**Background**

Laboratories that run assays in microplates need a bench-top robot arm to carry plates between storage stacks and instruments such as readers and washers. The buyer is a maker of laboratory equipment who will sell it from a catalogue, about 150 a year. Customers place it among instruments they already own, and a host computer commands it.

**Goals**

- Carry one ANSI/SLAS 1-2004 plate (127.76 x 85.48 mm), up to 0.25 kg, held by its long sides. Nests leave 16 mm free beside each long side.
- Set plates down with their centre up to 530 mm from the robot's centre, gripped 100 to 490 mm above the deck, over at least 300° around the robot.
- Enter an instrument in a straight line, at least 130 mm deep, without swinging into its neighbours.
- Turn the plate at least 300° relative to the arm.
- Speeds: 200 mm/s up and down, 150 mm/s in and out, 90°/s around, 180°/s for turning the plate.
- Return to a taught point within 0.5 mm, also after the gripper has been off for service.

**Constraints**

- When power fails, neither the plate nor the arm may drop.
- When an external safety loop opens, all motion ends within 0.5 s.
- Lowered onto an obstacle while searching a stack, it presses with 100 N at most.
- Bolted down, it survives a 100 N hand on the arm's outer end and a 50 N knock on the gripper's tip.
- At most 850 mm high and 25 kg; the base fits a 420 mm circle.
- Decks have four M6 clearance holes on a 308 mm circle, with bolts from below.
- 120 V AC, 150 W, RS-232.
- Indoors, 15 to 30 °C. Liquid spilled on the base must not reach mains parts.

# The design

## What the loads come to

The plate's centre sits 110 mm ahead of the gripper's centre, so the wrist must reach at least 420 mm. I give it 331 to 481 mm. Leaning on the extended arm is the worst case: 100 N x 481 mm = 48 N m at the base, plus about 11 N m from the arm and plate. The plate itself weighs only 2.5 N, so stiffness and abuse set the sizes.

## Getting in straight between neighbours

| Choice | Taken | Alternative, and why it loses |
|---|---|---|
| Layout | Turning column, lift, telescoping arm, wrist | Two-link arm: with 210 mm links, drawn back 130 mm, its elbow stands 152 mm to one side, in the next instrument |
| Lift | Screw, 10 mm lead | 2 mm lead holds by itself but needs 6,000 rpm for 200 mm/s. A belt on a 20-tooth pulley needs 34 N x 15.9 mm = 0.54 N m just to hold, of the motor's 0.75 |
| Turn reduction | Two belt stages, 10.8:1 | One stage from 20 teeth needs 216 teeth at 5 mm pitch: a 344 mm wheel, wider than the 332 mm base cover |
| Grip | Springs close, motor opens | A motor that closes needs power or a locked gear to keep its force |

## Turning half a metre of arm

Extended, the turning parts have about 0.5 kg m² (estimate). Reaching 90°/s in 0.2 s takes 0.5 x 7.9 = 4 N m. The NEMA 23 motor gives 0.5 N m x 10.8 x 0.9 = 4.9 N m.

Two 6008 bearings with centres 39 mm apart carry the hollow spindle. The 59 N m puts 1.5 kN on each, against a static rating near 11.6 kN. Matched spacers stand between the inner rings and between the outer rings, so the locknut's force bypasses the balls.

## Lifting without dropping

The arm, gripper and plate weigh 34 N; the drive gives 110 N at 200 mm/s. A 12 mm screw of 10 mm lead has a helix angle near 16°, which runs back under load, so a 0.25 N m power-off brake sits on the screw's upper end. It needs 34 N x 10 mm / 2π = 0.05 N m, and 0.21 N m when a 100 N hand leans on the arm. With the brake on the motor, a broken belt would let the arm run down to its buffers.

An encoder above the brake shows whether the screw follows the motor's steps. When they differ by 18°, or 0.5 mm of travel, the brake sets. The cover's front stands 20.5 mm from the screw's axis, so the brake is 38 mm wide; a 56 mm one for the motor's frame wouldn't fit. Brake and encoder make the column 44 mm taller.

The carriage runs on two blocks of a 15 mm rail, 40.5 mm apart. Leaning on the arm puts 54 N m / 40.5 mm = 1.3 kN on each, against roughly 9 kN. The rail is screwed to an aluminium channel, which also houses the rising cables.

Downward, the driver's current is reduced, so a stall presses with 56 N from the motor plus 34 N of weight: 90 N. Fast descents need more current, so stacks are searched at 60 mm/s or less.

## Sliding out 150 mm

A NEMA 11 motor, whose shaft is the lead screw, pushes the inner beam with 25 N at 150 mm/s. Accelerating about 2 kg at 3 m/s² takes 6 N.

The beam rides on a 12 mm miniature rail. Extended, the front block's centre hangs 15 mm beyond the full-width outer beam, on a tongue 16 x 5.4 mm. With 100 N on the drum and the arm's weight, that block carries about 720 N. The tongue sees 720 x 14.7 / 77 mm³ = 137 MPa, ignoring the rail's help; 6061-T6 yields near 275 MPa.

## A wrist without play

A 53:17 gear pair gives 0.3 N m. Gripper and plate, about 0.005 kg m² (estimate), take 0.08 N m to reach 180°/s in 0.2 s. Plain gears with 0.08 mm of backlash at 13.25 mm radius would let the plate's centre move 0.66 mm, more than the whole tolerance. The large gear is therefore split and sprung. Dowels locate gripper and wrist drum, so taught points can survive a refit.

## Holding a plate when the power is gone

Each jaw spring has a rate of 0.58 N/mm and presses with 11 to 12 N on a plate. Two fingers at 11 N each carry 2.5 N with a friction coefficient of only 0.11. A cam opens the jaws against the springs: 2 x 13 N x 4.1 mm/rad = 0.11 N m before friction, of 0.15 N m rated.

The fingers are 6.35 mm square. With the jaws open they take 13.7 mm beside the plate.

## Pieces for 150 robots a year

That volume is too small for dies or moulds, so shapes come from bar, tube, plate, channel and sheet.

| Pieces | Material | Process and what it asks |
|---|---|---|
| Base plate, turntable, carriage, beams, gripper housing, jaws | Aluminium 6061-T6 | Milled; inside corners suit the cutter |
| Spine | 6061-T6 | Sawn channel; rail seat and its threads milled in one set-up |
| Bearing housings, wrist drum | 6061-T6 | Turned; aligned seats cut in one chucking |
| Spindle, countershaft, inner spacer | Steel C45 | Turned |
| Wrist shaft | Stainless 303 | Turned |
| Covers | Aluminium 5052-H32 | Laser-cut, folded, welded, powder coated |
| Gripper side plates, brake plate | Stainless 304 | Laser-cut, tumbled |
| Fingers | Aluminium 7075-T6 | Laser-cut, tapped |
| Cam, rocker | Brass C360 | Milled |

Motors, encoders, rails, screws, belts, bearings, brake, sensors and the 24 V, 150 W supply are bought.

## Cables that twist, hang and roll

The harness rises through the spindle's 20 mm bore and twists over half a metre between two clamps, 172.5° each way. Flat cables hang in a loop to the carriage and roll across the sliding joint. Six cores pass down the hollow wrist shaft. A folded shield roofs the supply, because the lid's seam crosses above it.

## Building it, and changing a belt

The controller goes on the base plate first, then the turn drive, the bearing unit, the inlet and the supply. The column is built aside and set on the spindle. Arm, wrist and covers follow. Five screws hold the column to the spindle, reached by a long driver through the open top plate, so the column, once its cables are unplugged, lifts off whole for a new turn belt.

## Check against the brief

| Target | Verdict |
|---|---|
| 0.25 kg plate, 16 mm beside it | Met: 11 N a side or more; 13.7 mm |
| 530 mm out, 130 mm straight | Met singly: 591 and 150 mm. Missed together: a nest at 530 mm is entered 530 - 441 = 89 mm straight. The arm must draw in 41 mm further, or the buyer agree to such nests at 571 to 591 mm |
| Grip heights 100 to 490 mm | Met: 88 to 545 mm |
| 300° around, 300° plate | Met: 345° and 340° |
| Speeds | Met by calculation |
| 0.5 mm repeat, also after refit | To be tested; one turn encoder count is 0.21 mm at 591 mm. After a refit, 0.02 mm of play at the wrist's dowel and as much at its pilot can together shift the plate's centre by up to 0.48 mm. With one count that exceeds 0.5 mm, so both need closer fits before the test |
| Power failure | Met: brake and springs |
| Stop in 0.5 s | To be tested; 0.2 s calculated for the column |
| 100 N pressing limit | To be tested; 90 N calculated at a stall, without the momentum of rotor, screw and arm, which must be worked out first |
| 100 N lean, 50 N knock | Met by calculation for downward loads, bolted down (the knock takes 0.7 of the jaw block's static rating); sideways to be tested |
| 850 mm, 420 mm, 25 kg | Met: 782 mm, 373 mm, about 20 kg |
| Deck bolts, 120 V, 150 W, RS-232 | Met: M6 threads on 308 mm; 120 V inlet; 24 V x 5 A fuse = 120 W, or 150 W from the mains at 80% efficiency; DE-9 socket |
| Spills on the base | To be tested; the mains inlet needs a drip edge above its window, which isn't in the model yet |
| 15 to 30 °C, with the covers closed | To be tested |

Weak spots that stay open:

- **Jam on one fingertip.** 90 N puts 730 N on each wrist bearing; the smaller is rated at 840 N. It also loads that jaw's ball block with 10 N m of roll and 2.8 N m of pitch, against about 12 and 7. Together these exceed its static rating. Before release, the downward current must fall until a stall presses with less than 70 N, or the jaw must get a stronger block; until then the jaw needs checking after a jam.
- **Column twist.** The open channel twists under 4 N m when the arm accelerates near the top: 4 N m x 500 mm / (26 GPa x 14,000 mm⁴) = 5.5 mrad, or 3 mm at the plate. Posts and cover help, but settling time must be measured.
- **Open slot.** The column's slot has no brush or bellows against dust and splashes. The buyer must say whether it needs one.
- **Low and inward.** Drawn in with the fingers pointing inward, a held plate reaches to 157 mm from the centre and would strike the base. Below the lid the arm must slide out first, or the fingers point outward. The controller's program must enforce this.

## Where the arm can still fall, or the robot tip

- **Lift belt.** It lies between motor and screw. If it breaks, the brake on the screw catches the arm; how far the arm drops first must be tested.
- **Unbolted use.** About 55 N on the extended arm tips the robot (estimate, to be tested). A label above the mains switch and the manual say to bolt it down before it is switched on.

design.py (build123d, millimetres) builds the pieces and their assembly, and ends with product, the parts list, where each made piece names the folder of its shop programs. Its other words: bodies: what moves as one, the first standing still; joins: how the copies of a body hold; joints: a tree, each at 0 in the pose drawn; stops: copies that meet at the end of a range; couples: gears, screws, belts and cables; followers: pushed along until they touch; springs: their two ends; cables: drawn only; order: each copy with the way it comes from, and how far; show: about six seconds of the product at work; pushed: stays until it is moved on; in_place: wound, tied or threaded where it sits; carries: the load of its use; yearly: how many are made in a year; spec: the ratings, loads, sizes and flows of such a product; turn: leaves its place by turning; drives: what moves each axis; tools: tool points with their payload; unit: two parts of one bought reducer or screw; tolerances: datums, sizes and fits that matter, by piece. Part 1 of 4:

FILE: design.py
"""Microplate handling robot: turning column, lift, telescoping arm, rotary wrist and side gripper."""

import math
from functools import cache

from build123d import *


UP, DOWN, RIGHT, LEFT, BACK, FRONT = (0, 0, 1), (0, 0, -1), (1, 0, 0), (-1, 0, 0), (0, 1, 0), (0, -1, 0)
PITCH = {1.6: 0.35, 2: 0.4, 2.5: 0.45, 3: 0.5, 4: 0.7, 5: 0.8, 6: 1, 8: 1.25}
CLEARANCE = {1.6: 1.8, 2: 2.4, 2.5: 2.9, 3: 3.4, 4: 4.5, 5: 5.5, 6: 6.6}
COUNTERBORE = {2.5: 5, 3: 6, 4: 8, 5: 10, 6: 11}
LEAD_IN, PRESS = 0.4, 0.01  # chamfer on every seat, interference of a small bearing's outer ring


def polar(r, angle, z=0):
    return r * math.cos(math.radians(angle)), r * math.sin(math.radians(angle)), z


def circle_of(count, r, z=0, first=0):
    return [polar(r, first + 360 * k / count, z) for k in range(count)]


def square_of(side, z=0, x=0, y=0):
    return [(x + i * side / 2, y + j * side / 2, z) for i in (-1, 1) for j in (-1, 1)]


def both_sides(x, ys, z):
    return [(s * x, y, z) for s in (-1, 1) for y in ys]


def at_height(points, z):
    return [(p[0], p[1], z) for p in points]


# ---------------------------------------------------------------- sizes
# Stock
SKIN, ARM_SKIN, STRIP = 1.52, 1.21, 3.04  # sheet gauges
COVER_EDGE = 0.3  # the covers' open cut edges are brushed back so far before the powder coat
QUARTER, HALF = 6.35, 12.7
CORNER_R = 6.5  # inside corners that a half-inch cutter leaves

# Catalogue parts
NEMA23 = dict(side=56.4, holes=47.14, thread=4, pilot=38.1, pilot_h=1.6, shaft=6.35)  # NEMA 23 face
NEMA11 = dict(side=28.2, holes=23, thread=2.5, pilot=22, pilot_h=2, shaft=5)  # NEMA 11 face
BIG_MOTOR_L, BIG_SHAFT_L, ENCODER_L, ENCODER_HOLES = 51, 24, 14, 46
BRAKE_D, BRAKE_L, BRAKE_SHAFT, BRAKE_SCREWS = 38, 28, 5, circle_of(3, 14, first=90)  # on the lift screw, where a broken belt can't part it from the arm
REACH_MOTOR_L, WRIST_MOTOR_L, WRIST_SHAFT_L, SMALL_ENCODER_L = 32, 51, 17, 10
FLAT = 0.5  # depth of the flat on every driving shaft
B6008, B608, B698, B6800, B6801 = (40, 68, 15), (8, 22, 7), (8, 19, 6), (10, 19, 5), (12, 21, 5)  # bore, outside, width
BELT_PITCH, BELT_W, BELT_BACK, PITCH_LINE, GROOVE_D, GROOVE_IN, TOOTH_TIP_R = 5, 9, 1.7, 0.57, 3.3, 0.5, 0.5  # HTD 5M
SMALL_TEETH, COUNTER_TEETH, TURN_TEETH = 20, 48, 90
SMALL_PULLEY_W, COUNTER_HUB, COUNTER_W = 13.5, 7, 12
SENSOR_W, SENSOR_L, SENSOR_H, SENSOR_HOLE, SENSOR_SEAT, SENSOR_SPOT = 8, 20, 7.4, -3, 4.2, 6  # it senses through its top, at the spot
BUFFER_D, BUFFER_L, BUFFER_STUD = 8, 16, 6
MAGNET_D, MAGNET_T, GROMMET_LIP = 6, 3, 0.6
CLAMP_WINDOW, CLAMP_FOOT, CLAMP_SCREWS = (18, 10, 24), 2, both_sides(14, [0], 0)
RIBBON_W, RIBBON_T, RIBBON_FOOT, RIBBON_SCREW = 10, 1.2, 1.7, [(-3.2, 7, 0)]  # a 10-way flat cable and its clamp, whose screw is sunk under the cable
PIN_D, PIN_L, PIN_HOLE, PIN_FIT = 3, 10, 7, 0.02  # ISO 2338; a dowel's hole is reamed so much under for a press, or over for a slip fit
BOARD_T = 1.6
JUNCTION_L, JUNCTION_W, JUNCTION_HOLES, JUNCTION_GAP = 44, 22, 9.5, 3
JUNCTION_SOCKETS = {"in": (-17.5, 0), "out": (17.5, 0), "motor": (-8.5, -7), "encoder": (0, -7), "home": (8, -7)}  # in and out are entered from the ends
GRIP_BOARD_SIZE = (30, 18)
GRIP_BOARD_SOCKETS = {"drive": (-9, 6), "signals": (0, 6), "motor": (-10, -6), "plate": (-1, -6), "jaw": (9, -6)}

# Base; its own frame has the inlet toward +y
HEIGHT, BASE_YAW, SEAM = 779, -27.5, -22.5
PLATE_AF, PLATE_T, PLATE_R = 345, 15.88, 2
BASE_AF, BASE_TOP, SEAM_GAP = 332, 140, 0.3
BASE_INSIDE, WALL_H = BASE_AF / 2 - SKIN, BASE_TOP - SKIN - PLATE_T
TAB_W, TAB_FROM, TAB_TO, TAB_PROUD, TAB_SCREWS = 31.75, 139, 177, 3, (146, 162)
TAB_ANGLES = (45, 135, 225, 315)
BENCH_R = 154  # four M6 bolts hold the robot to its deck, from below through the tabs
BLOCK_L, BLOCK_HOLES, BLOCK_ANGLES = 50.8, 20.5, (0, 45, 135, 180, 225, 270, 315)
LID_HOLE_R, LID_SCREW = 36, (155, 7)
STRAP_L, STRAP_W, STRAP_AT, STRAP_EARTH = 110, 28, 110, (-150, 7)
PANEL_W, PANEL_H, PANEL_FOOT, PANEL_SCREWS, PANEL_FACE = 116, 80, 28, both_sides(50, [-19], 0), BASE_INSIDE - 0.3
WINDOW_W, WINDOW_H, WINDOW_Z = 108, 56, 44
VENT_L, VENT_W, VENT_LEVELS = 70, 4, range(66, 107, 10)
INLET_AT, INLET_BODY, INLET_HOLES = (20, 44), (47, 27.5, 30), 40  # IEC 60320 C14 module
SERIAL_AT, SERIAL_BODY, SERIAL_HOLES, SERIAL_FLANGE = (-31, 55), (19.3, 10.7, 10), 25, 1  # DE-9 to IEC 60807-3
LOCK_D, LOCK_PITCH, LOCK_AF, LOCK_H, LOCK_STUD, LOCK_HOLE = 2.84, 0.635, 4.75, 4.8, 6.35, 3.2  # two 4-40 UNC screw locks draw it against the panel's back
LOCK_INSERT_D, LOCK_INSERT_L, SERIAL_SEAT = 5, 4, SKIN + SERIAL_FLANGE  # the nuts that are riveted in its flange
STOP_AT, RELEASE_AT = (-20, 31), (-41, 31)  # the stop loop's socket and the brake's release button
LABEL_SIZE, LABEL_Z = (80, 24, 0.3), 90  # above the inlet's window, it says to bolt the robot down
SUPPLY_SIZE, SUPPLY_AT, SUPPLY_HOLES, SUPPLY_SIDE_HOLES = (30, 159, 97), (112, 5), (-58.5, 58.5), (-39, 39)
SHIELD_L, SHIELD_FOOT, SHIELD_H, SHIELD_ROOF, SHIELD_FALL = 174, 18, 104, 37, 5  # its roof falls so many degrees outward
CONTROLLER_SIZE, CONTROLLER_AT, CONTROLLER_GAP = (140, 86), (15, -101), 8
CONTROLLER_HOLES = [(x, y, 0) for x in (-65, 0, 65) for y in (-38, 38)]
CONTROLLER_SOCKETS = {
    "turn motor": (-56, -31), "turn encoder": (-56, -20), "turn home": (-56, -9), "lift brake": (-38, -31), "lift motor": (-22, -31), "lift encoder": (-5, -29),
    "lift home": (9, -29), "arm": (38, -29), "supply": (61, -18), "stop": (62, 6), "serial": (58, 29), "release": (57, -28),
}
BIG_DRIVERS = {"TURN": (-38, -9.5), "LIFT": (-17, -9.5)}  # on the controller, over the heat bar
HEAT_BAR_L, HEAT_BAR_SCREWS, GAP_PAD_L = 44.45, both_sides(17.5, [0], QUARTER), 28
EARTH_AT, BONDS_AT, BASE_CLAMP_Y = (62, 112), [(-80, 108), (96, -84)], -54
SPOT_D, SPOT_DEPTH, EARTH_WASHER_T, LUG_T = 12, 0.3, 0.5, 0.8  # an earth lug lies on a toothed washer, on a spot face that is masked from the coat

# Turn axis
HOUSING_SUNK, HOUSING_L, HOUSING_D, HOUSING_WINDOW = 2, 90, 100, (26, 24)
HOUSING_OUTSIDE = [(HOUSING_D - 0.08, 0, 36), (88, 36, HOUSING_L)]  # diameter, from, to
HOUSING_INSIDE = [(76, 0, 30), (62, 30, 36), (B6008[1], 36, HOUSING_L)]
HOUSING_SCREWS, CAP_SCREWS = circle_of(4, 44, first=45), circle_of(4, 39, first=45)
HOUSING_Z = PLATE_T - HOUSING_SUNK
SPINDLE_Z = HOUSING_Z + HOUSING_L
BEARING_SPAN = HOUSING_L - HOUSING_INSIDE[2][1]
SPACER_L, SPACER_TOLERANCE = BEARING_SPAN - 2 * B6008[2], 0.02  # both spacers are faced to this one length, plus or minus
SPACER_OUTSIDE, SPACER_INSIDE = [(67.9, 0, SPACER_L)], [(62, 0, SPACER_L)]
INNER_SPACER_OUTSIDE, INNER_SPACER_INSIDE = [(48, 0, SPACER_L)], [(B6008[0] + 0.1, 0, SPACER_L)]  # abutment of a 6008-2RS inner ring, clear of its seal
HUB_D, HUB_L, FLANGE_TOP, SPIGOT_D, PULLEY_T = 46, 24, 37.5, 26, 12
SPINDLE_OUTSIDE = [  # the last step keeps the cables from the lift belt
    (40, -65, 0), (HUB_D - 0.04, 0, HUB_L), (69, HUB_L, FLANGE_TOP), (SPIGOT_D - 0.04, FLANGE_TOP, FLANGE_TOP + HALF), (22, FLANGE_TOP + HALF, 67)]
SPINDLE_INSIDE, SPINDLE_RELIEF = [(20, -65, 67)], (37.6, -56, -53)  # M40 x 1.5 below the relief
TABLE_SCREWS, PULLEY_SCREWS = circle_of(6, 27, first=-90)[1:], circle_of(3, 28.5)  # none under the spine's web, so that the column lifts off whole for a new belt
CAP_ACCESS_D = 8.5  # holes in the pulley that pass the cap's screws and their driver
TURN_DOWEL, TURN_DOWEL_D, TURN_DOWEL_L = [(0, -27, 0)], 4, 24  # through the flange, it clocks pulley and turntable
TURN_RANGE, STOP_R, TURN_SENSOR_R = 345, 59, 47
STOP_PIN_D, STOP_PIN_L, STOP_SLEEVE_D, STOP_SLEEVE_L = 5, 26, 8, 13
STOP_FINGER = 2 * STOP_R * math.sin(math.radians((360 - TURN_RANGE) / 2)) - STOP_SLEEVE_D
STAGE_1, STAGE_2, COUNTER_ANGLE = 82, 107.8, 155  # centres for belts 340-5M and 520-5M
COUNTER_AT = polar(STAGE_2, COUNTER_ANGLE)[:2]
POST_L, POST_D, POST_THREAD = 72, HALF, 12
DRIVE_Z, DRIVE_PLATE = PLATE_T + POST_L, (-39, 39, -131, 44)  # about the countershaft
DRIVE_POSTS, TENSION = both_sides(30, (-122, 35), 0), 4
CARTRIDGE_L, CARTRIDGE_D, CARTRIDGE_SUNK, CARTRIDGE_SCREWS = 31, 37.5, 1.5, circle_of(3, 15, first=90)
CARTRIDGE_OUTSIDE, CARTRIDGE_INSIDE = [(CARTRIDGE_D - 0.06, 0, CARTRIDGE_L)], [(18, 0, 3), (B608[1] - PRESS, 3, CARTRIDGE_L)]
COUNTERSHAFT, COUNTER_FLAT = [(8, 0, 7), (11.5, 7, 21), (8, 21, 67)], 33
CARTRIDGE_Z = DRIVE_Z + CARTRIDGE_SUNK - CARTRIDGE_L
COUNTER_Z = CARTRIDGE_Z + CARTRIDGE_INSIDE[0][2]
BELT_1_Z, BELT_2_Z = DRIVE_Z + 20, SPINDLE_Z + HUB_L - PULLEY_T / 2

# Column
NARROW_W, WIDE_W, FRONT_Y, STEP_Y, REAR_Y, COLUMN_R = 87, 154, -88, -4, 108, 2.5
COLUMN_Z, SLOT_W, SLOT_TOP = 143, 20, 717
COVER_SCREW_X, COVER_SCREW_Z = 23, (169, 432, 695)
TABLE_Z = SPINDLE_Z + FLANGE_TOP
TABLE_TOP = TABLE_Z + HALF
COVER_PLAY, BACK_PAD, POST_W = 0.5, 36, 9.525
POST_Y = FRONT_Y + SKIN + HALF / 2

# Lift axis; heights above the turntable
LIFT_STROKE, LIFT_LEAD, SCREW_Y, LIFT_CENTRES = 457, 10, -66, 130  # centres for belt 360-5M
CARRIAGE_H, CARRIAGE_BACK, CARRIAGE_W, CARRIAGE_T, RIB, RIB_BEVEL = 70, 18, 52, 8, 13, 3.5  # about the screw
CARRIAGE_Z = TABLE_TOP + BUFFER_L
NECK_W, NECK_FROM, NECK_TO, PULLEY_GATE, CARRIAGE_EAR = 15, 8, 58, 39, (39.7, 20)
SPINE_L = 2 * BUFFER_L + CARRIAGE_H + LIFT_STROKE
SPINE_W, SPINE_D, RAIL_SEAT, BELT_GATE = 76.2, 50.8, 0.8, (42, 16)
LIFT_RAIL = dict(w=15, h=12.5, length=540, pitch=60, count=9, thread=4, seat=7.2)  # 15 mm profile rail
LIFT_BLOCK = dict(w=52, length=40, under=4.5, top=24, holes=both_sides(20.5, [0], 24), thread=5, depth=9)
LIFT_BLOCKS, LIFT_RAIL_AT = (22.5, 63), 287
RAIL_Y = SCREW_Y + CARRIAGE_BACK + LIFT_BLOCK["top"]
SPINE_Y = RAIL_Y - RAIL_SEAT
SPINE_TOP_SCREWS = both_sides((SPINE_W - QUARTER) / 2, (QUARTER / 2, SPINE_D - 6), 0)
SPINE_PINS = both_sides(30, [QUARTER / 2], 0)
CABLE_SLOT, TRUNK_SLOT_AT, SENSOR_SLOT_AT, LIFT_SENSOR_AT, SPINE_CLAMP_Z = (18, 7), (28.2, 365), (-28.2, 480), (-33, 510), 320
LOOP_X, LOOP_Z, LOOP_CLAMPS_Z = 33.5, 19.5, (300, 8)  # the flat cables' loop, and its clamps on spine and carriage
GUARD_T, GUARD_FROM, GUARD_KNEE, GUARD_NOSE, GUARD_SCREW_Y, GUARD_SCREW_Z = 0.76, -3, -11, 7, 6.8, (12.5, 34)
FLAG_GAP, LIFT_FLAG_END, LIFT_FLAG_Z = 1, -39, (33, 53)
GUSSET_X, GUSSET_H, GUSSET_TOP, GUSSET_KNEE, GUSSET_L, TAIL_H = (SPINE_W + HALF) / 2, 105, 26, 62, 100, 21
GUSSET_FOOT, GUSSET_SIDE, TAIL_SCREWS = (12, 48, 83), [(13, 32), (13, 90)], (73, 93)
LIFT_MOTOR_Y = SCREW_Y + LIFT_CENTRES
LIFT_PULLEY_Z = 1.5
HEAD_FORK = (56, 58)  # width and depth of the top plate's opening, through which a driver reaches the turntable's screws
HEAD_Z, HEAD_T, KEEPER_SCREWS = TABLE_TOP + SPINE_L, 13.5, both_sides(17, [0], 0)
BRAKE_GAP, BRAKE_FEET = 8, both_sides(26, [0], 0)  # the brake's plate stands clear of the screw's locknut
LIFT_NUT_D, LIFT_NUT_L, LIFT_NUT_FLANGE, LIFT_NUT_SCREWS = 18, 30, 5, circle_of(4, 13, first=45)
BUFFERS_AT = both_sides(23, [SCREW_Y + CARRIAGE_BACK - CARRIAGE_T / 2], 0)
CARRIAGE_BOARD_Z = 48

# Arm; its own frame begins at the lower edge of the root
ROOT_Y, ARM_Z = -94, 158
SLEEVE_W, SLEEVE_H, SLEEVE_L, NOTCH_Y, NOTCH_H, NOTCH_R = 45, 86, 231, -204, 63, 8
SLEEVE_TOP_SCREW, SLEEVE_ROOT_SCREW, SLEEVE_BEAM_SCREWS = -19, (-43, 76.5), [(-93, 10), (-180, 10)]
NOSE_W, NOSE_TOP, NOSE_BOTTOM, NOSE_FRONT = 39.4, 81, 10, -271
NOSE_STEPS = [(-201, 17), (-52, 64), (-60, NOSE_TOP)]  # the tail that stays in the sleeve
NOSE_SCREWS = [(-211, 18), (-211, 42)]
HOOD_LIP = 5.5  # both hoods are too deep for the brake, so their left flanks are welded to a lip
HOOD_PLAY = 0.4  # for the weld and the powder coat
WRIST_Y, DRUM_TOP = -237, 9.5

# Reach axis
REACH_STROKE, REACH_LEAD, REACH_Z = 150, 6.35, 58
BEAM_W, BEAM_H, BEAM_L, TONGUE_W, TONGUE_Z = SLEEVE_W - 2 * ARM_SKIN - HOOD_PLAY, 15.88, 196, 16, 10.5
ROOT_L, ROOT_WALL, ROOT_TOP, POCKET_W, POCKET_TOP = 51, 7.5, SLEEVE_H - ARM_SKIN, 29, 79
CHEEK_X = (BEAM_W + POCKET_W) / 4
ROOT_SCREWS, NECK_SCREWS, NECK_DOWELS, EAR_SCREWS = both_sides(CHEEK_X, (-12, -45), 0), (26, 64), (45, 54), (69, 81.5)
ROOT_PINS = both_sides(CHEEK_X, [-28], BEAM_H)
REACH_PLATE_T, ROOT_WINDOW, NECK_SUNK = 4.76, (18, 8, 74.7), 5
REACH_RAIL = dict(w=12, h=8, length=220, pitch=25, count=9, thread=3, seat=3.5)  # 12 mm miniature rail
REACH_BLOCK = dict(w=27, length=34.7, under=3, top=13, holes=both_sides(10, (-7.5, 7.5), 13), thread=3, depth=3.5)
RAIL_END = -228
REACH_RAIL_Y = RAIL_END + REACH_RAIL["length"] / 2
REACH_BLOCKS = [RAIL_END + REACH_STROKE + REACH_BLOCK["length"] / 2 + k * 34.8 for k in (0, 1)]
END_STOP_SCREWS, END_STOP_H, END_STOP_T = [(x, RAIL_END, (TONGUE_Z + BEAM_H) / 2) for x in (-4.5, 4.5)], 13.5, 3
REACH_SENSOR_AT, SENSOR_POCKET, SENSOR_GROOVE, BUMPER_H, BUMPER_Z = (10.4, -112), 30, (3.5, 2.8), 3, 36.5
REACH_MAGNET_D, REACH_MAGNET_T, MAGNET_LUG = 3, 2, (8.6, 10)  # the lug's inner face, which passes the end stop, and its length
SLIDE_Z, SLIDE_W, SLIDE_REAR = BEAM_H + REACH_BLOCK["top"], 28.4, -ROOT_WALL - BUMPER_H
SLIDE_TOP, SLIDE_SUNK = SLIDE_Z + HALF, 5.7
FOOT_W, FOOT_REAR, FOOT_FRONT, FOOT_TOP, FOOT_SUNK, TUNNEL = NOSE_W - 2 * ARM_SKIN - HOOD_PLAY, -205, -239, 46.5, 13, (18, 25.5)
DRUM_SCREWS, DRUM_PINS = both_sides(13.5, (4, 18), 0), both_sides(13.5, [11], 0)  # about the wrist axis
REACH_SCREW_END, REACH_NUT_Y, REACH_NUT_D, REACH_NUT_HOLES = -224, -68.5, 10, 7.75
BRACKET_W, BRACKET_T, BRACKET_FOOT, BRACKET_SCREWS = 27, 6.5, (17.5, 5), both_sides(9.5, [-11.5], 0)
ARM_BOARD_AT, ARM_CLIP_AT = (-6.8, -134), (-8.2, -185)
TRAY_X, TRAY_W, TRAY_TOP, TRAY_END, TRAY_CLAMPS_Y, ROLL_Y = 11, 12.4, 74.2, -180, (-84, -108), -190  # the flat cables roll from the tray to the inner beam

# Wrist; its own frame lies on the drum's top
DRUM_D, DRUM_H, WRIST_GAP = 76.2, 27, 1
WRIST_LIMITS = [-100, 240]
DRUM_ROOF, DRUM_FLOOR_D, DRUM_FLOOR_T, DRUM_ROOM = 9, 72, 6.5, (31, 67, 50)
DRUM_CABLE_HOLE, RING_RELIEF, FLOOR_RELIEF, DRUM_RELIEF = 7, 16, 18, 0.7
FLOOR_SCREWS = both_sides(27, (-14, 12), 0)  # uneven, so that the floor fits one way only
WRIST_SENSOR_Y, WRIST_SENSOR_HOLE, WRIST_FLAG_R = 20.5, (-16, -13), 24
WRIST_STOP_R, WRIST_GROOVE = 22, (4, 3)
MODULE, PINION_TEETH, GEAR_TEETH, BACKLASH = 0.5, 17, 53, 0.04
WRIST_CENTRES = MODULE * (PINION_TEETH + GEAR_TEETH) / 2
ROOM_Z, WRIST_SHIM_T, GEAR_T, WRIST_NUT_T = DRUM_FLOOR_T - DRUM_H, 1, 5, 3.2  # the nut clamps the gear's hub, flag, shim and lower bearing on the shaft's shoulder
GEAR_HUB_D, GEAR_HALF, GEAR_PLAY = 15, 2.3, 0.05  # the hub stands proud of the sprung half, which turns freely on it
GEAR_Z = ROOM_Z + WRIST_SHIM_T + SKIN
WAVE_Z = GEAR_Z + GEAR_T + WRIST_NUT_T
WRIST_STEP = WAVE_Z + DRUM_H + WRIST_GAP
WRIST_PILOT, WRIST_DOWEL, WRIST_DOWEL_L = 26, [(0, -9.5, 0)], 8  # the gripper is located by the flange and clocked by the dowel
WRIST_SHAFT = [(WRIST_PILOT - 0.02, -3.5, 0), (14.5, 0, 2.5), (B6801[0], 2.5, WRIST_STEP), (B6800[0], WRIST_STEP, 23.8)]
WRIST_BORE, WRIST_FLAT, WRIST_THREAD_L, WRIST_SCREWS = [(7.4, -3.5, 23.8)], 8, 4.5, circle_of(3, 9.5, first=90)  # M12 x 1 under the step

# Gripper; its own frame lies under its floor, the fingers toward +y
GRIP_YAW, GRIP_W, GRIP_L, GRIP_H, GRIP_R, GRIP_FLOOR = -4, 81, 82, 54.5, 6, 14
GRIP_ROOF, GRIP_BED, GRIP_SIDE, GROMMET_HOLE = 8, 3, 3.5, 8
END_WALL_Y = (GRIP_L - QUARTER) / 2
GRIP_FLOOR_SCREWS = both_sides(14, [-END_WALL_Y], 0) + both_sides(24, [END_WALL_Y], 0)
SIDE_UPPER, SIDE_LOWER, SIDE_BOARD = [(-END_WALL_Y, 35), (END_WALL_Y, 35)], [(-9, 8.5), (9, 8.5)], (-14, 34)
SWITCH_SCREWS, SWITCH_Z, SWITCH_SLOT = (20.5, 30), 26, (5.5, 2.6)
LUG_H, LUG_Z, LUG_Y, LUG_W, LUG_END, LUG_PLAY = 9.5, 3.6, 30, 8, 49, 0.5
LUG_MIDDLE, JAW_ROOM, JAW_TRAVEL = LUG_Z + LUG_H / 2, LUG_Y + LUG_W / 2 + LUG_PLAY, 7.5
PLATE_SENSOR_SIZE, PLATE_SENSOR_AT, PLATE_SENSOR_HOLE, PLATE_SENSOR_LEAD = (20, 12, 3.5), (-5, 31), (5, 0), (-5.5, 0)  # flush with the fingers' underside
PLATE_SENSOR_Z = LUG_Z - QUARTER
JAW_RAIL = dict(w=9, h=6.5, length=73, pitch=20, count=4, thread=4)  # 9 mm miniature rail, tapped from below
JAW_BLOCK = dict(w=20, length=28.9, under=2, top=10, holes=both_sides(7.5, (-5, 5), 10), thread=3, depth=3.2)
JAW_RAIL_Y, JAW_BLOCK_X = 14, JAW_BLOCK["length"] / 2 + 0.2
JAW_UNDER, JAW_SEAT, JAW_TOP, JAW_LEG, JAW_LEG_Y, JAW_CORNER_R = 12, GRIP_BED + JAW_BLOCK["top"], 18.3, (16.5, 28), -14, 2.5
JAW_INSIDE, JAW_NOSE, MAGNET_AT = 6.8, (3.8, -1, 29), (14.5, -LUG_Y)  # the magnet trips the jaw sensor in the last 0.9 mm of the stroke
SPRING_AT, SPRING_BORE = (18, -19, 8.8), 8
SPRING = dict(wire=0.7, outer=7.5, active_coils=13, free_length=40.5, fitted_length=GRIP_W / 2 - SPRING_AT[0])
CAM_Y, CAM_Z, CAM_T, CAM_HUB, CAM_SCREW_Z, ROLLER_D, ROLLER_W = -12, 7, 4, (10, 9), 6.5, 8, 5
CAM_BASE, CAM_DWELL, CAM_RANGE = 7.5, 10, 135
CAM_RISE = [(CAM_BASE + 1, 30), (CAM_BASE + 4.6, 80), (CAM_BASE + JAW_TRAVEL, 130)]  # radius and angle
BRIDGE_Z, BRIDGE_T, BRIDGE_W, BRIDGE_PAD, N20_HOLES = 18, 2.28, 6.6, (12, 16), 9
BRIDGE_SCREWS = [(0, s * 31, 0) for s in (-1, 1)]
ROCKER_L, ROCKER_W, ROCKER_T, ROCKER_PIN, ROCKER_PIVOT, FORK_PLAY = 40, 7, 3.8, (6.5, 12.5), (4, 4), 0.08
FINGER_X, FINGER_FROM, FINGER_TO, FINGER_TAPER, FINGER_TIP = 42.6, -35, 134, 20, 8
TOE_IN = 0.3  # degrees; the grip bends the fingers straight
PAD_L, PAD_W, PAD_T, PAD_Y, PAD_PITCH = 8, 6, 2.5, 110, 24  # 79.4 to 94.4 apart, for an ANSI/SLAS 1-2004 plate: 85.48 at its flange, about 82 above it

# Frames; heights count from the underside of the base plate, which stands on its tabs
DECK = Pos(0, 0, TAB_PROUD)
BASE = DECK * Rot(0, 0, BASE_YAW)
HALVES = [BASE * Rot(0, 0, SEAM + turn) for turn in (0, 180)]
PANEL = BASE * Pos(0, PANEL_FACE, PLATE_T)
DRIVE = BASE * Pos(*COUNTER_AT, 0)
CONTROLLER = BASE * Pos(*CONTROLLER_AT, PLATE_T + CONTROLLER_GAP)
SUPPLY = BASE * Pos(*SUPPLY_AT, PLATE_T)
TURN_MOTOR = DRIVE * Pos(0, -STAGE_1, DRIVE_Z)
SPINE = DECK * Pos(0, SPINE_Y, TABLE_TOP)
LIFT_MOTOR = DECK * Pos(0, LIFT_MOTOR_Y, TABLE_TOP + TAIL_H + QUARTER) * Rot(0, 180, 0)
CARRIAGE = DECK * Pos(0, SCREW_Y, CARRIAGE_Z)
ARM = DECK * Pos(0, ROOT_Y, ARM_Z)
REACH_MOTOR = ARM * Pos(0, -ROOT_L, REACH_Z) * Rot(90, 0, 0) * Rot(0, 0, 90)
BRACKET = ARM * Pos(0, REACH_NUT_Y, SLIDE_TOP)
DRUM = ARM * Pos(0, WRIST_Y, DRUM_TOP)
WRIST = DRUM * Rot(0, 0, GRIP_YAW)
WRIST_MOTOR = DRUM * Pos(0, -WRIST_CENTRES, 0) * Rot(0, 180, 0)
PINION = WRIST_MOTOR * Rot(0, 0, 90 - (0.5 + (-90 - GRIP_YAW) * GEAR_TEETH / 360 % 1) * 360 / PINION_TEETH)
GRIP = WRIST * Pos(0, 0, -DRUM_H - WRIST_GAP - GRIP_H)
CAM = GRIP * Pos(0, CAM_Y, CAM_Z)
GRIP_MOTOR = GRIP * Pos(0, CAM_Y, BRIDGE_Z + BRIDGE_T) * Rot(0, 180, 0)


# ---------------------------------------------------------------- features
def facing(point, way):
    return Location(Plane(origin=point, z_dir=way))


def block(x0, x1, y0, y1, z0, z1, mode=Mode.ADD):
    with Locations(((x0 + x1) / 2, (y0 + y1) / 2, (z0 + z1) / 2)):
        Box(abs(x1 - x0), abs(y1 - y0), abs(z1 - z0), mode=mode)


def boss(points, way, d, length, mode=Mode.ADD):
    with Locations(*[facing(p, way) for p in points]):
        Cylinder(d / 2, length, align=(Align.CENTER, Align.CENTER, Align.MIN), mode=mode)


def drill(points, way, d, depth):
    boss(points, way, d, depth, Mode.SUBTRACT)


def tap(points, way, thread, depth):
    """A blind tapped hole; its core runs on under the tap."""
    drill(points, way, thread, depth)
    drill(points, way, thread - PITCH[thread], depth + 2 * PITCH[thread])


def counterbore(points, way, thread, sunk, through):
    drill(points, way, COUNTERBORE[thread], sunk)
    drill(points, way, CLEARANCE[thread], through)


def cone(points, way, d, depth):
    with Locations(*[facing(p, way) for p in points]):
        Cone(d / 2, d / 2 - depth, depth, align=(Align.CENTER, Align.CENTER, Align.MIN), mode=Mode.SUBTRACT)


def countersink(points, way, thread, through):
    """For an ISO 10642 head."""
    cone(points, way, 2.24 * thread, 0.62 * thread)
    drill(points, way, CLEARANCE[thread], through)


def seat(point, way, d, depth):
    """A bore with a lead-in."""
    drill([point], way, d, depth)
    cone([point], way, d + 2 * LEAD_IN, LEAD_IN)


def contour(steps, side=1, edge=LEAD_IN):
    """(radius, z) along turned steps, with their sharp edges chamfered; side is -1 for a bore."""
    points = []
    for k, (d, z0, z1) in enumerate(steps):
        r, c = d / 2, min(edge, (z1 - z0) / 4)
        before, after = (not 0 <= n < len(steps) or side * (d - steps[n][0]) > 0 for n in (k - 1, k + 1))
        points += [(r - side * c, z0), (r, z0 + c)] if before else [(r, z0)]
        points += [(r, z1 - c), (r - side * c, z1)] if after else [(r, z1)]
    return points


def half_section(outside, inside=None, edge=LEAD_IN):
    bore = contour(inside, -1, edge) if inside else [(0, outside[0][1]), (0, outside[-1][2])]
    with BuildSketch(Plane.XZ) as section:
        Polygon(*contour(outside, 1, edge), *reversed(bore), align=None)
    return section.sketch


def folded(middle, thickness, radius, plane=Plane.XY):
    """The section of a folded sheet, from the corners of its middle line."""
    with BuildSketch(plane) as section:
        with BuildLine():
            if len(middle) > 2:
                FilletPolyline(*middle, radius=radius + thickness / 2)
            else:
                Line(*middle)
        trace(line_width=thickness)
    return section.sketch


def tip_d(teeth):
    return round(teeth * BELT_PITCH / math.pi - 2 * PITCH_LINE, 2)


def belt_wheel(teeth, z=0):
    with BuildSketch(Plane.XY.offset(z)) as wheel:
        Circle(tip_d(teeth) / 2)
        with PolarLocations(tip_d(teeth) / 2 - GROOVE_IN, teeth):
            Circle(GROOVE_D / 2, mode=Mode.SUBTRACT)
        fillet(wheel.vertices(), TOOTH_TIP_R)
    return wheel.sketch


def spur_wheel(teeth, z=0):
    """Involute teeth of 20 degrees, one of them on +x."""
    pitch, pressure = MODULE * teeth / 2, math.radians(20)
    base, root, tip = pitch * math.cos(pressure), pitch - 1.25 * MODULE, pitch + MODULE
    involute = lambda r: math.tan(a := math.acos(min(base / r, 1))) - a
    half = lambda r: math.degrees((math.pi * MODULE / 2 - BACKLASH) / (2 * pitch) + involute(pitch) - involute(r))
    radii = (max(base, root), pitch, tip)
    with BuildSketch(Plane.XY.offset(z)) as wheel:
        with BuildLine():
            for k in range(teeth):
                at, on = 360 * k / teeth, 360 * (k + 1) / teeth
                for s in (-1, 1):
                    ThreePointArc(*[polar(r, at + s * half(r)) for r in radii])
                    if base > root:
                        Line(polar(root, at + s * half(root)), polar(base, at + s * half(base)))
                Line(polar(tip, at - half(tip)), polar(tip, at + half(tip)))
                Line(polar(root, at + half(root)), polar(root, on - half(root)))
        make_face()
    return wheel.sketch


def rail_holes(rail):
    return [(k - (rail["count"] - 1) / 2) * rail["pitch"] for k in range(rail["count"])]


def moved_to(frame, points):
    return [tuple((frame * Pos(*p)).position) for p in points]


# ---------------------------------------------------------------- base
BLOCK_FRAMES = [Rot(0, 0, a) * Pos(BASE_INSIDE - HALF / 2, 0, PLATE_T) for a in BLOCK_ANGLES]
BLOCK_SCREWS = [(0, s * BLOCK_HOLES, 0) for s in (-1, 1)]
TAB_HOLES = [polar(r, a) for a in TAB_ANGLES for r in TAB_SCREWS]
SUPPLY_SCREWS = [(SUPPLY_AT[0], SUPPLY_AT[1] + y, 0) for y in SUPPLY_HOLES]
POST_FEET = moved_to(Pos(*COUNTER_AT), DRIVE_POSTS)
BASE_CLAMP = Pos(0, BASE_CLAMP_Y, PLATE_T)
HEAT_BAR = Pos(*CONTROLLER_AT, PLATE_T) * Pos((Vector(BIG_DRIVERS["TURN"]) + Vector(BIG_DRIVERS["LIFT"])) / 2)
SUNK = {"housing": 7, "post": 6, "supply": 7, "table": 5.5, "front post": 4.5}  # depths of counterbores


def make_base_plate():
    with BuildPart() as plate:
        with BuildSketch() as outline:
            RegularPolygon(PLATE_AF / 2, 8, major_radius=False, rotation=SEAM)
            fillet(outline.vertices(), PLATE_R)
        extrude(amount=PLATE_T)
        with BuildSketch():  # pockets for the tabs
            with PolarLocations(PLATE_AF / 2, 4, TAB_ANGLES[0]):
                RectangleRounded(2 * (PLATE_AF / 2 - TAB_FROM + 7), TAB_W + 0.25, CORNER_R)
        extrude(amount=QUARTER - TAB_PROUD, mode=Mode.SUBTRACT)
        seat((0, 0, PLATE_T), DOWN, HOUSING_D, HOUSING_SUNK)
        tap(at_height(TAB_HOLES, QUARTER - TAB_PROUD), UP, 3, 6.5)
        tap([polar(BENCH_R, a, QUARTER - TAB_PROUD) for a in TAB_ANGLES], UP, 6, 8)
        counterbore(HOUSING_SCREWS, UP, 6, SUNK["housing"], PLATE_T)
        counterbore(POST_FEET, UP, 5, SUNK["post"], PLATE_T)
        counterbore(SUPPLY_SCREWS, UP, 3, SUNK["supply"], PLATE_T)
        tap([p for frame in BLOCK_FRAMES for p in moved_to(frame, BLOCK_SCREWS)], DOWN, 4, 9)
        tap(moved_to(Pos(0, PANEL_FACE, PLATE_T), PANEL_SCREWS) + at_height([EARTH_AT, *BONDS_AT], PLATE_T), DOWN, 4, 9)
        drill(at_height([EARTH_AT, *BONDS_AT], PLATE_T), DOWN, SPOT_D, SPOT_DEPTH)
        tap(moved_to(Pos(*CONTROLLER_AT, PLATE_T), CONTROLLER_HOLES) + moved_to(BASE_CLAMP, CLAMP_SCREWS), DOWN, 3, 8)
        tap(at_height(moved_to(HEAT_BAR, HEAT_BAR_SCREWS), PLATE_T), DOWN, 3, 8)
    return plate.part


@cache
def make_locating_tab():
    with BuildPart() as tab:
        block(0, TAB_TO - TAB_FROM, -TAB_W / 2, TAB_W / 2, 0, QUARTER)
        countersink([(r - TAB_FROM, 0, 0) for r in TAB_SCREWS], UP, 3, QUARTER)
        drill([(BENCH_R - TAB_FROM, 0, 0)], UP, CLEARANCE[6], QUARTER)
    return tab.part


@cache
def make_cover_block():
    with BuildPart() as bar:
        block(-HALF / 2, HALF / 2, -BLOCK_L / 2, BLOCK_L / 2, 0, HALF)
        drill(BLOCK_SCREWS, UP, CLEARANCE[4], HALF)
        drill([(HALF / 2, 0, HALF / 2)], LEFT, 4, HALF)
    return bar.part


def wall_line():
    """Half the octagon, from seam to seam."""
    corners = [Vector(polar((BASE_AF - SKIN) / 2 / math.cos(math.radians(SEAM)), 45 * k)) for k in range(5)]
    short = SEAM_GAP + SKIN / 2 * math.tan(math.radians(-SEAM))
    for end, on in ((0, 1), (4, 3)):
        corners[end] += (corners[on] - corners[end]).normalized() * short
    return [(c.X, c.Y) for c in corners]


def base_wall(rear):
    facets = [Plane(polar(BASE_AF / 2, a), x_dir=polar(1, a + 90), z_dir=polar(1, a)) for a in (45 * k - SEAM for k in range(4))]
    with BuildPart() as wall:
        extrude(folded(wall_line(), SKIN, SKIN), WALL_H, dir=UP)
        for k, facet in enumerate(facets):
            with BuildSketch(facet):
                if rear and k == 2:  # window for the inlet panel
                    with Locations((0, WINDOW_Z)):
                        RectangleRounded(WINDOW_W, WINDOW_H, 3)
                else:
                    with Locations((0, HALF / 2)):
                        Circle(CLEARANCE[4] / 2)
                if rear and k in (1, 3):  # vents
                    with Locations(*[(0, z) for z in VENT_LEVELS]):
                        SlotOverall(VENT_L, VENT_W)
            extrude(amount=-2 * SKIN, mode=Mode.SUBTRACT)
        ends = wall.edges().filter_by(Axis.Z).filter_by_position(Axis.Y, 0, SKIN)
        openings = [edge for face in wall.faces() for rim in face.inner_wires() for edge in rim.edges() if not edge.is_closed]
        chamfer([*ends, *openings], COVER_EDGE)
    return wall.part


def make_front_wall():
    return base_wall(rear=False)


def make_rear_wall():
    return base_wall(rear=True)


@cache
def make_base_lid():
    with BuildPart() as lid:
        with BuildSketch() as outline:
            RegularPolygon(BASE_AF / 2, 8, major_radius=False)
            fillet([v for v in outline.vertices() if v.Y > 1], 2 * SKIN)
            with Locations((0, SEAM_GAP)):
                Rectangle(2 * BASE_AF, BASE_AF, align=(Align.CENTER, Align.MAX), mode=Mode.SUBTRACT)
            Circle(LID_HOLE_R, mode=Mode.SUBTRACT)
        extrude(amount=SKIN)
        chamfer(lid.edges().group_by(Axis.Z)[-1], COVER_EDGE)
        drill([(*LID_SCREW, 0)], UP, CLEARANCE[4], SKIN)
    return lid.part


@cache
def make_seam_strap():  # welded under one lid, it takes the other lid's screw and its own cover's earth wire
    earth = (STRAP_AT + STRAP_EARTH[0], STRAP_EARTH[1], 0)
    with BuildPart() as strap:
        with BuildSketch():
            RectangleRounded(STRAP_L, STRAP_W, 3)
        extrude(amount=QUARTER)
        drill([(STRAP_AT - LID_SCREW[0], -LID_SCREW[1], 0), earth], UP, 4, QUARTER)
        drill([earth], UP, SPOT_D, SPOT_DEPTH)
    return strap.part


PANEL_LINE = [(-PANEL_FOOT, SKIN / 2), (-SKIN / 2, SKIN / 2), (-SKIN / 2, PANEL_H)]
PANEL_NUTS = [(INLET_AT[0], 0, INLET_AT[1] + s * INLET_HOLES / 2) for s in (-1, 1)]
SERIAL_LOCKS = [(SERIAL_AT[0] + s * SERIAL_HOLES / 2, 0, SERIAL_AT[1]) for s in (-1, 1)]


def make_inlet_panel():
    with BuildPart() as panel:
        extrude(folded(PANEL_LINE, SKIN, SKIN, Plane.YZ), PANEL_W / 2, both=True)
        with BuildSketch(Plane.XZ):
            for at, size in ((INLET_AT, INLET_BODY), (SERIAL_AT, SERIAL_BODY)):
                with Locations(at):
                    RectangleRounded(size[0] + 0.6, size[1] + 0.6, 1)
            with Locations(SERIAL_AT):  # the screw locks' holes run into the DE-9 cut-out, and leave no thin webs
                SlotCenterToCenter(SERIAL_HOLES, LOCK_HOLE)
            with Locations(STOP_AT, RELEASE_AT):
                Circle(8.3 / 2)
        extrude(amount=SKIN, mode=Mode.SUBTRACT)
        drill(PANEL_NUTS, FRONT, 4.2, SKIN)
        drill(PANEL_SCREWS, UP, CLEARANCE[4], SKIN)
    return panel.part


SHIELD_X = (SUPPLY_SIZE[0] + SKIN) / 2
SHIELD_LINE = [(SHIELD_X, SHIELD_FOOT), (SHIELD_X, SHIELD_H), (SHIELD_X - SHIELD_ROOF, SHIELD_H + SHIELD_ROOF * math.tan(math.radians(SHIELD_FALL)))]
SHIELD_SCREWS = [(SUPPLY_SIZE[0] / 2, y, SUPPLY_SIZE[2] / 2) for y in SUPPLY_SIDE_HOLES]


def make_drip_shield():  # roofs the supply and its terminals, and leads what comes through the lid's seam down its closed side
    with BuildPart() as shield:
        extrude(folded(SHIELD_LINE, SKIN, SKIN, Plane.XZ), SHIELD_L / 2, both=True)
        drill(SHIELD_SCREWS, RIGHT, CLEARANCE[3], SKIN)
    return shield.part


def make_heat_bar():  # takes the heat of the two large drivers down to the base plate
    with BuildPart() as bar:
        block(-HEAT_BAR_L / 2, HEAT_BAR_L / 2, -HALF / 2, HALF / 2, 0, QUARTER)
        countersink(HEAT_BAR_SCREWS, DOWN, 3, QUARTER)
    return bar.part


def make_controller_board():
    with BuildPart() as board:
        with BuildSketch():
            Rectangle(*CONTROLLER_SIZE)
        extrude(amount=BOARD_T)
        drill(CONTROLLER_HOLES, UP, 3.2, BOARD_T)
    return board.part


JUNCTION_SCREWS = both_sides(JUNCTION_HOLES / 2, [0], 0)


@cache
def make_junction_board():  # takes off one axis's leads and passes the rest on
    with BuildPart() as board:
        with BuildSketch():
            Rectangle(JUNCTION_L, JUNCTION_W)
        extrude(amount=BOARD_T)
        drill(JUNCTION_SCREWS, UP, 2.2, BOARD_T)
    return board.part


def make_gripper_board():  # its plugs are small enough to pass through the wrist
    with BuildPart() as board:
        with BuildSketch():
            Rectangle(*GRIP_BOARD_SIZE)
        extrude(amount=BOARD_T)
        drill(JUNCTION_SCREWS, UP, 2.2, BOARD_T)
    return board.part


# ---------------------------------------------------------------- turn axis
def make_bearing_housing():
    with BuildPart() as housing:
        revolve(half_section(HOUSING_OUTSIDE, HOUSING_INSIDE), Axis.Z)
        block(-HOUSING_WINDOW[0] / 2, HOUSING_WINDOW[0] / 2, -HOUSING_D, 0, 0, HOUSING_WINDOW[1], Mode.SUBTRACT)
        tap(HOUSING_SCREWS, UP, 6, 15)
        tap(at_height(CAP_SCREWS, HOUSING_L), DOWN, 4, 11)
    return housing.part


def make_bearing_spacer():
    with BuildPart() as spacer:
        revolve(half_section(SPACER_OUTSIDE, SPACER_INSIDE), Axis.Z)
    return spacer.part


def make_inner_spacer():  # the locknut clamps both inner rings through it on the spindle's shoulder
    with BuildPart() as spacer:
        revolve(half_section(INNER_SPACER_OUTSIDE, INNER_SPACER_INSIDE), Axis.Z)
    return spacer.part


TURN_SENSOR = Pos(0, -TURN_SENSOR_R, STRIP) * Rot(0, 0, -90)


def make_bearing_cap():  # its finger stops the column, its ear carries the home sensor
    with BuildPart() as cap:
        with BuildSketch():
            Circle(HOUSING_OUTSIDE[1][0] / 2)
            Rectangle(STOP_FINGER, STOP_R + STOP_SLEEVE_D / 2, align=(Align.CENTER, Align.MIN))
            RectangleRounded(24, STOP_R - STOP_SLEEVE_D / 2 - 2, 3, align=(Align.CENTER, Align.MIN))
            with Locations((0, -TURN_SENSOR_R + 6)):
                RectangleRounded(SENSOR_L + 4, 22, 3)
            Circle(HOUSING_INSIDE[1][0] / 2, mode=Mode.SUBTRACT)
        extrude(amount=STRIP)
        drill(CAP_SCREWS, UP, CLEARANCE[4], STRIP)
        drill(moved_to(TURN_SENSOR, [(0, SENSOR_HOLE, 0)]), DOWN, 3, STRIP)
    return cap.part

def make_spindle():
    with BuildPart() as spindle:
        revolve(half_section(SPINDLE_OUTSIDE, SPINDLE_INSIDE), Axis.Z)
        d, z0, z1 = SPINDLE_RELIEF
        with BuildSketch(Plane.XY.offset(z0)):
            Circle(HUB_D / 2)
            Circle(d / 2, mode=Mode.SUBTRACT)
        extrude(amount=z1 - z0, mode=Mode.SUBTRACT)
        drill(at_height(TABLE_SCREWS, HUB_L), UP, 5, FLANGE_TOP - HUB_L)
        drill(at_height(PULLEY_SCREWS, HUB_L), UP, 4, FLANGE_TOP - HUB_L)
        drill(at_height(TURN_DOWEL, HUB_L), UP, TURN_DOWEL_D - PIN_FIT, FLANGE_TOP - HUB_L)
    return spindle.part


def make_turn_pulley():
    with BuildPart() as pulley:
        extrude(belt_wheel(TURN_TEETH), PULLEY_T)
        seat((0, 0, PULLEY_T), DOWN, HUB_D, PULLEY_T)
        drill(PULLEY_SCREWS, UP, CLEARANCE[4], PULLEY_T)
        drill(moved_to(Rot(0, 0, BASE_YAW), CAP_SCREWS), UP, CAP_ACCESS_D, PULLEY_T)
        drill(TURN_DOWEL, UP, TURN_DOWEL_D + PIN_FIT, PULLEY_T)
        drill([(0, -STOP_R, 0)], UP, STOP_PIN_D - PIN_FIT, PULLEY_T)
        drill([(0, TURN_SENSOR_R, 0)], UP, MAGNET_D + 0.1, MAGNET_T)
    return pulley.part


def make_drive_plate():  # its slots tension both belts
    x0, x1, y0, y1 = DRIVE_PLATE
    with BuildPart() as plate:
        with BuildSketch():
            with Locations(((x0 + x1) / 2, (y0 + y1) / 2)):
                RectangleRounded(x1 - x0, y1 - y0, 6)
            with Locations(*DRIVE_POSTS):
                SlotCenterToCenter(TENSION, CLEARANCE[5], rotation=COUNTER_ANGLE, mode=Mode.SUBTRACT)
            with Locations(*square_of(NEMA23["holes"], y=-STAGE_1)):
                SlotCenterToCenter(TENSION, CLEARANCE[4], rotation=90, mode=Mode.SUBTRACT)
            with Locations((0, -STAGE_1)):
                SlotCenterToCenter(TENSION, NEMA23["pilot"] + 0.3, rotation=90, mode=Mode.SUBTRACT)
        extrude(amount=QUARTER)
        seat((0, 0, 0), UP, CARTRIDGE_D, CARTRIDGE_SUNK)
        drill([(0, 0, 0)], UP, CARTRIDGE_INSIDE[0][0], QUARTER)
        countersink(at_height(CARTRIDGE_SCREWS, QUARTER), DOWN, 3, QUARTER)
    return plate.part


@cache
def make_drive_post():
    with BuildPart() as post:
        revolve(half_section([(POST_D, 0, POST_L)]), Axis.Z)
        tap([(0, 0, 0)], UP, 5, POST_THREAD)
        tap([(0, 0, POST_L)], DOWN, 5, POST_THREAD)
    return post.part


def make_countershaft_housing():
    with BuildPart() as housing:
        revolve(half_section(CARTRIDGE_OUTSIDE, CARTRIDGE_INSIDE), Axis.Z)
        tap(at_height(CARTRIDGE_SCREWS, CARTRIDGE_L), DOWN, 3, 9)
    return housing.part


def make_countershaft():
    d, _, top = COUNTERSHAFT[-1]
    with BuildPart() as shaft:
        revolve(half_section(COUNTERSHAFT), Axis.Z)
        block(d / 2 - FLAT, d, -d, d, COUNTER_FLAT, top, Mode.SUBTRACT)
    return shaft.part


# ---------------------------------------------------------------- column
def column_corners(inset):
    """The stepped plan, from the right rear corner round the front."""
    right = [(WIDE_W / 2 - inset, REAR_Y - inset), (WIDE_W / 2 - inset, STEP_Y + inset), (NARROW_W / 2 - inset, STEP_Y + inset), (NARROW_W / 2 - inset, FRONT_Y + inset)]
    return right + [(-x, y) for x, y in reversed(right)]


def column_plan(inset):
    with BuildSketch() as plan:
        Polygon(*reversed(column_corners(inset)), align=None)
        inner = [v for v in plan.vertices() if abs(v.X) < NARROW_W / 2 + 1 and v.Y > FRONT_Y + 10]
        outer = [v for v in plan.vertices() if v not in inner and v.Y < REAR_Y - 10]
        fillet(outer, COLUMN_R + SKIN - inset)
        fillet([v for v in plan.vertices() if abs(abs(v.X) - NARROW_W / 2 + inset) < 0.01 and v.Y > FRONT_Y + 10], COLUMN_R + inset)
    return plan.sketch


FRONT_POSTS = both_sides(COVER_SCREW_X, [POST_Y], 0)
GUSSET_FEET = both_sides(GUSSET_X, GUSSET_FOOT, 0)
BACK_SCREWS = [(x, REAR_Y, TABLE_Z + 7.5) for x in (-30, 30)]


def make_turntable():
    with BuildPart() as table:
        extrude(column_plan(SKIN + COVER_PLAY), HALF, dir=UP)
        with BuildSketch():  # the cover's back springs over this pad
            x, y = column_corners(SKIN + COVER_PLAY)[0]
            Polygon((-x, y), (x, y), (BACK_PAD, y + COVER_PLAY), (-BACK_PAD, y + COVER_PLAY), align=None)
        extrude(amount=HALF)
        seat((0, 0, 0), UP, SPIGOT_D, HALF)
        seat((0, SCREW_Y, HALF), DOWN, B608[1] - PRESS, B608[2])
        drill([(0, SCREW_Y, 0)], UP, 18, HALF)
        counterbore(at_height(TABLE_SCREWS, HALF), DOWN, 5, SUNK["table"], HALF)
        counterbore(GUSSET_FEET, UP, 5, SUNK["table"], HALF)
        counterbore(FRONT_POSTS, UP, 4, SUNK["front post"], HALF)
        drill(BUFFERS_AT, UP, 4, HALF)
        drill(TURN_DOWEL, UP, TURN_DOWEL_D + PIN_FIT, HALF)
        drill(moved_to(Pos(0, SPINE_Y, HALF), SPINE_PINS), DOWN, PIN_D - PIN_FIT, PIN_HOLE)
        tap(moved_to(Pos(0, -SKIN, -TABLE_Z), BACK_SCREWS), FRONT, 4, 9)
    return table.part


@cache
def make_gusset():  # its tail carries the lift motor's plate
    with BuildPart() as gusset:
        with BuildSketch(Plane.YZ) as side:
            Polygon((0, 0), (GUSSET_L, 0), (GUSSET_L, TAIL_H), (GUSSET_KNEE, TAIL_H), (GUSSET_TOP, GUSSET_H), (0, GUSSET_H), align=None)
            fillet(side.vertices().filter_by(lambda v: abs(v.X - GUSSET_KNEE) < 0.01), CORNER_R)
        extrude(amount=HALF / 2, both=True)
        drill([(-HALF / 2, y, z) for y, z in GUSSET_SIDE], RIGHT, CLEARANCE[5], HALF)
        tap([(0, y, 0) for y in GUSSET_FOOT], UP, 5, 11)
        tap([(0, y, TAIL_H) for y in TAIL_SCREWS], DOWN, 4, 11)
    return gusset.part


LIFT_RAIL_SCREWS = [(0, RAIL_SEAT, LIFT_RAIL_AT + z) for z in rail_holes(LIFT_RAIL)]
LIFT_SENSOR = Pos(LIFT_SENSOR_AT[0], 0, LIFT_SENSOR_AT[1]) * Rot(90, 0, 0)
SPINE_CLAMP = Pos(0, QUARTER, SPINE_CLAMP_Z) * Rot(-90, 0, 0)
LOOP_TOP = Pos(LOOP_X, 0, LOOP_CLAMPS_Z[0]) * Rot(90, 0, 0)


def make_spine():  # a channel: the rail lies on its web, the cables rise inside it
    with BuildPart() as spine:
        block(-SPINE_W / 2, SPINE_W / 2, 0, SPINE_D, 0, SPINE_L)
        block(QUARTER - SPINE_W / 2, SPINE_W / 2 - QUARTER, QUARTER, SPINE_D, 0, SPINE_L, Mode.SUBTRACT)
        block(-LIFT_RAIL["w"] / 2, LIFT_RAIL["w"] / 2 + 0.5, 0, RAIL_SEAT, 0, SPINE_L, Mode.SUBTRACT)  # the left flank aligns the rail
        with BuildSketch(Plane.XZ):
            RectangleRounded(BELT_GATE[0], 2 * BELT_GATE[1], 3.5)
            with Locations(TRUNK_SLOT_AT, SENSOR_SLOT_AT):  # they pass the plugs
                SlotOverall(*CABLE_SLOT, rotation=90)
        extrude(amount=-QUARTER, mode=Mode.SUBTRACT)
        drill(LIFT_RAIL_SCREWS, BACK, 4, QUARTER)
        drill(moved_to(LOOP_TOP, RIBBON_SCREW), BACK, 2.5, QUARTER)
        tap(moved_to(LIFT_SENSOR, [(0, SENSOR_HOLE, 0)]), BACK, 3, 5)
        drill(moved_to(SPINE_CLAMP, CLAMP_SCREWS), FRONT, 3, QUARTER)
        drill([(-SPINE_W / 2, y - SPINE_Y, z) for y, z in GUSSET_SIDE], RIGHT, 5, SPINE_W)
        tap(at_height(SPINE_TOP_SCREWS, SPINE_L), DOWN, 3, 8)
        drill(SPINE_PINS, UP, PIN_D + PIN_FIT, PIN_HOLE)
    return spine.part


@cache
def make_front_post():  # takes the cover's screws beside the slot
    with BuildPart() as post:
        block(-POST_W / 2, POST_W / 2, -HALF / 2, HALF / 2, 0, SPINE_L)
        drill([(0, -HALF / 2, z - TABLE_TOP) for z in COVER_SCREW_Z], BACK, 5, HALF)
        tap([(0, 0, 0)], UP, 4, 9)
        tap([(0, 0, SPINE_L)], DOWN, 4, 9)
    return post.part


def make_top_plate():  # the lift screw hangs from it; it is set to the screw in its holes' clearance
    front, rear = FRONT_Y + SKIN + COVER_PLAY, SPINE_Y + SPINE_D
    with BuildPart() as plate:
        with BuildSketch():
            with Locations((0, (front + rear) / 2)):
                RectangleRounded(NARROW_W - 2 * (SKIN + COVER_PLAY), rear - front, 3)
            with Locations((0, rear)):
                RectangleRounded(HEAD_FORK[0], 2 * HEAD_FORK[1], 7, mode=Mode.SUBTRACT)
        extrude(amount=HEAD_T)
        seat((0, SCREW_Y, HEAD_T), DOWN, B698[1], 2 * B698[2])
        drill([(0, SCREW_Y, 0)], UP, 16, HEAD_T)
        drill(FRONT_POSTS, UP, CLEARANCE[4], HEAD_T)
        drill(moved_to(Pos(0, SPINE_Y), SPINE_TOP_SCREWS), UP, CLEARANCE[3], HEAD_T)
        drill(moved_to(Pos(0, SCREW_Y), KEEPER_SCREWS + BRAKE_FEET), UP, 3, HEAD_T)
        drill(BUFFERS_AT, UP, 4, HEAD_T)
    return plate.part


def make_bearing_keeper():
    with BuildPart() as keeper:
        with BuildSketch():
            SlotOverall(2 * KEEPER_SCREWS[1][0] + 10, 12)
            Circle(13)
            Circle(8.3, mode=Mode.SUBTRACT)
        extrude(amount=SKIN)
        drill(KEEPER_SCREWS, UP, CLEARANCE[3], SKIN)
    return keeper.part


def make_brake_plate():  # carries the brake and the encoder of the lift screw
    with BuildPart() as plate:
        with BuildSketch():
            SlotOverall(2 * BRAKE_FEET[1][0] + 10, 12)
            Circle(BRAKE_D / 2)
            Circle(5, mode=Mode.SUBTRACT)
        extrude(amount=STRIP)
        drill(BRAKE_FEET, UP, CLEARANCE[3], STRIP)
        countersink(BRAKE_SCREWS, UP, 3, STRIP)
    return plate.part


def make_lift_motor_plate():  # its slots tension the belt
    ears = both_sides(GUSSET_X, [y - LIFT_MOTOR_Y for y in TAIL_SCREWS], 0)
    with BuildPart() as plate:
        with BuildSketch() as outline:
            Rectangle(62, 62)
            with Locations((0, (ears[0][1] + ears[1][1]) / 2)):
                Rectangle(2 * GUSSET_X + HALF, ears[1][1] - ears[0][1] + 14)
            fillet(outline.vertices(), 3.5)
            with Locations(*ears):
                SlotCenterToCenter(TENSION, CLEARANCE[4], rotation=90, mode=Mode.SUBTRACT)
        extrude(amount=QUARTER)
        seat((0, 0, QUARTER), DOWN, NEMA23["pilot"] + 0.1, QUARTER)
        drill(square_of(NEMA23["holes"]), UP, CLEARANCE[4], QUARTER)
    return plate.part


SHELL_H = HEIGHT - SKIN - COLUMN_Z
SHELL_LINE = [(x, REAR_Y if y > REAR_Y - SKIN else y) for x, y in column_corners(SKIN / 2)]


def make_column_shell():
    with BuildPart() as shell:
        extrude(folded(SHELL_LINE, SKIN, COLUMN_R), SHELL_H, dir=UP)
        block(-SLOT_W / 2, SLOT_W / 2, FRONT_Y, FRONT_Y + SKIN, 0, SLOT_TOP - COLUMN_Z, Mode.SUBTRACT)
        slot = shell.edges().filter_by(Plane.XZ).filter_by(lambda e: abs(e.center().X) < SLOT_W / 2 + 1 and e.center().Z < SHELL_H - 1)
        rear = shell.edges().filter_by(Axis.Z).group_by(Axis.Y)[-1].sort_by(Axis.X)
        chamfer([*slot, rear[0], rear[-1]], COVER_EDGE)
        drill([(s * COVER_SCREW_X, FRONT_Y, z - COLUMN_Z) for s in (-1, 1) for z in COVER_SCREW_Z], BACK, CLEARANCE[5], SKIN)
    return shell.part


def make_column_back():
    with BuildPart() as back:
        block(SKIN - WIDE_W / 2, WIDE_W / 2 - SKIN, 0, SHELL_H, 0, SKIN)
        drill([(x, z - COLUMN_Z, 0) for x, _, z in BACK_SCREWS], UP, CLEARANCE[4], SKIN)
    return back.part


def make_column_cap():
    with BuildPart() as cap:
        extrude(column_plan(0), SKIN, dir=UP)
    return cap.part


LIFT_BLOCK_SCREWS = [(x, CARRIAGE_BACK - CARRIAGE_T, z) for x, _, _ in LIFT_BLOCK["holes"] for z in LIFT_BLOCKS]
CARRIAGE_BOARD = Location(Plane((CARRIAGE_W / 2, CARRIAGE_BACK - CARRIAGE_T / 2, CARRIAGE_BOARD_Z), x_dir=UP, z_dir=RIGHT))
LOOP_END = Pos(LOOP_X, CARRIAGE_BACK - CARRIAGE_T, LOOP_CLAMPS_Z[1]) * Rot(90, 0, 0)
GUARD_SCREWS = [(RIB, GUARD_SCREW_Y, z) for z in GUARD_SCREW_Z]
LIFT_FLAG_SCREWS = [(-CARRIAGE_W / 2, CARRIAGE_BACK - CARRIAGE_T / 2, z) for z in (LIFT_FLAG_Z[0] + 4, LIFT_FLAG_Z[1] - 4)]
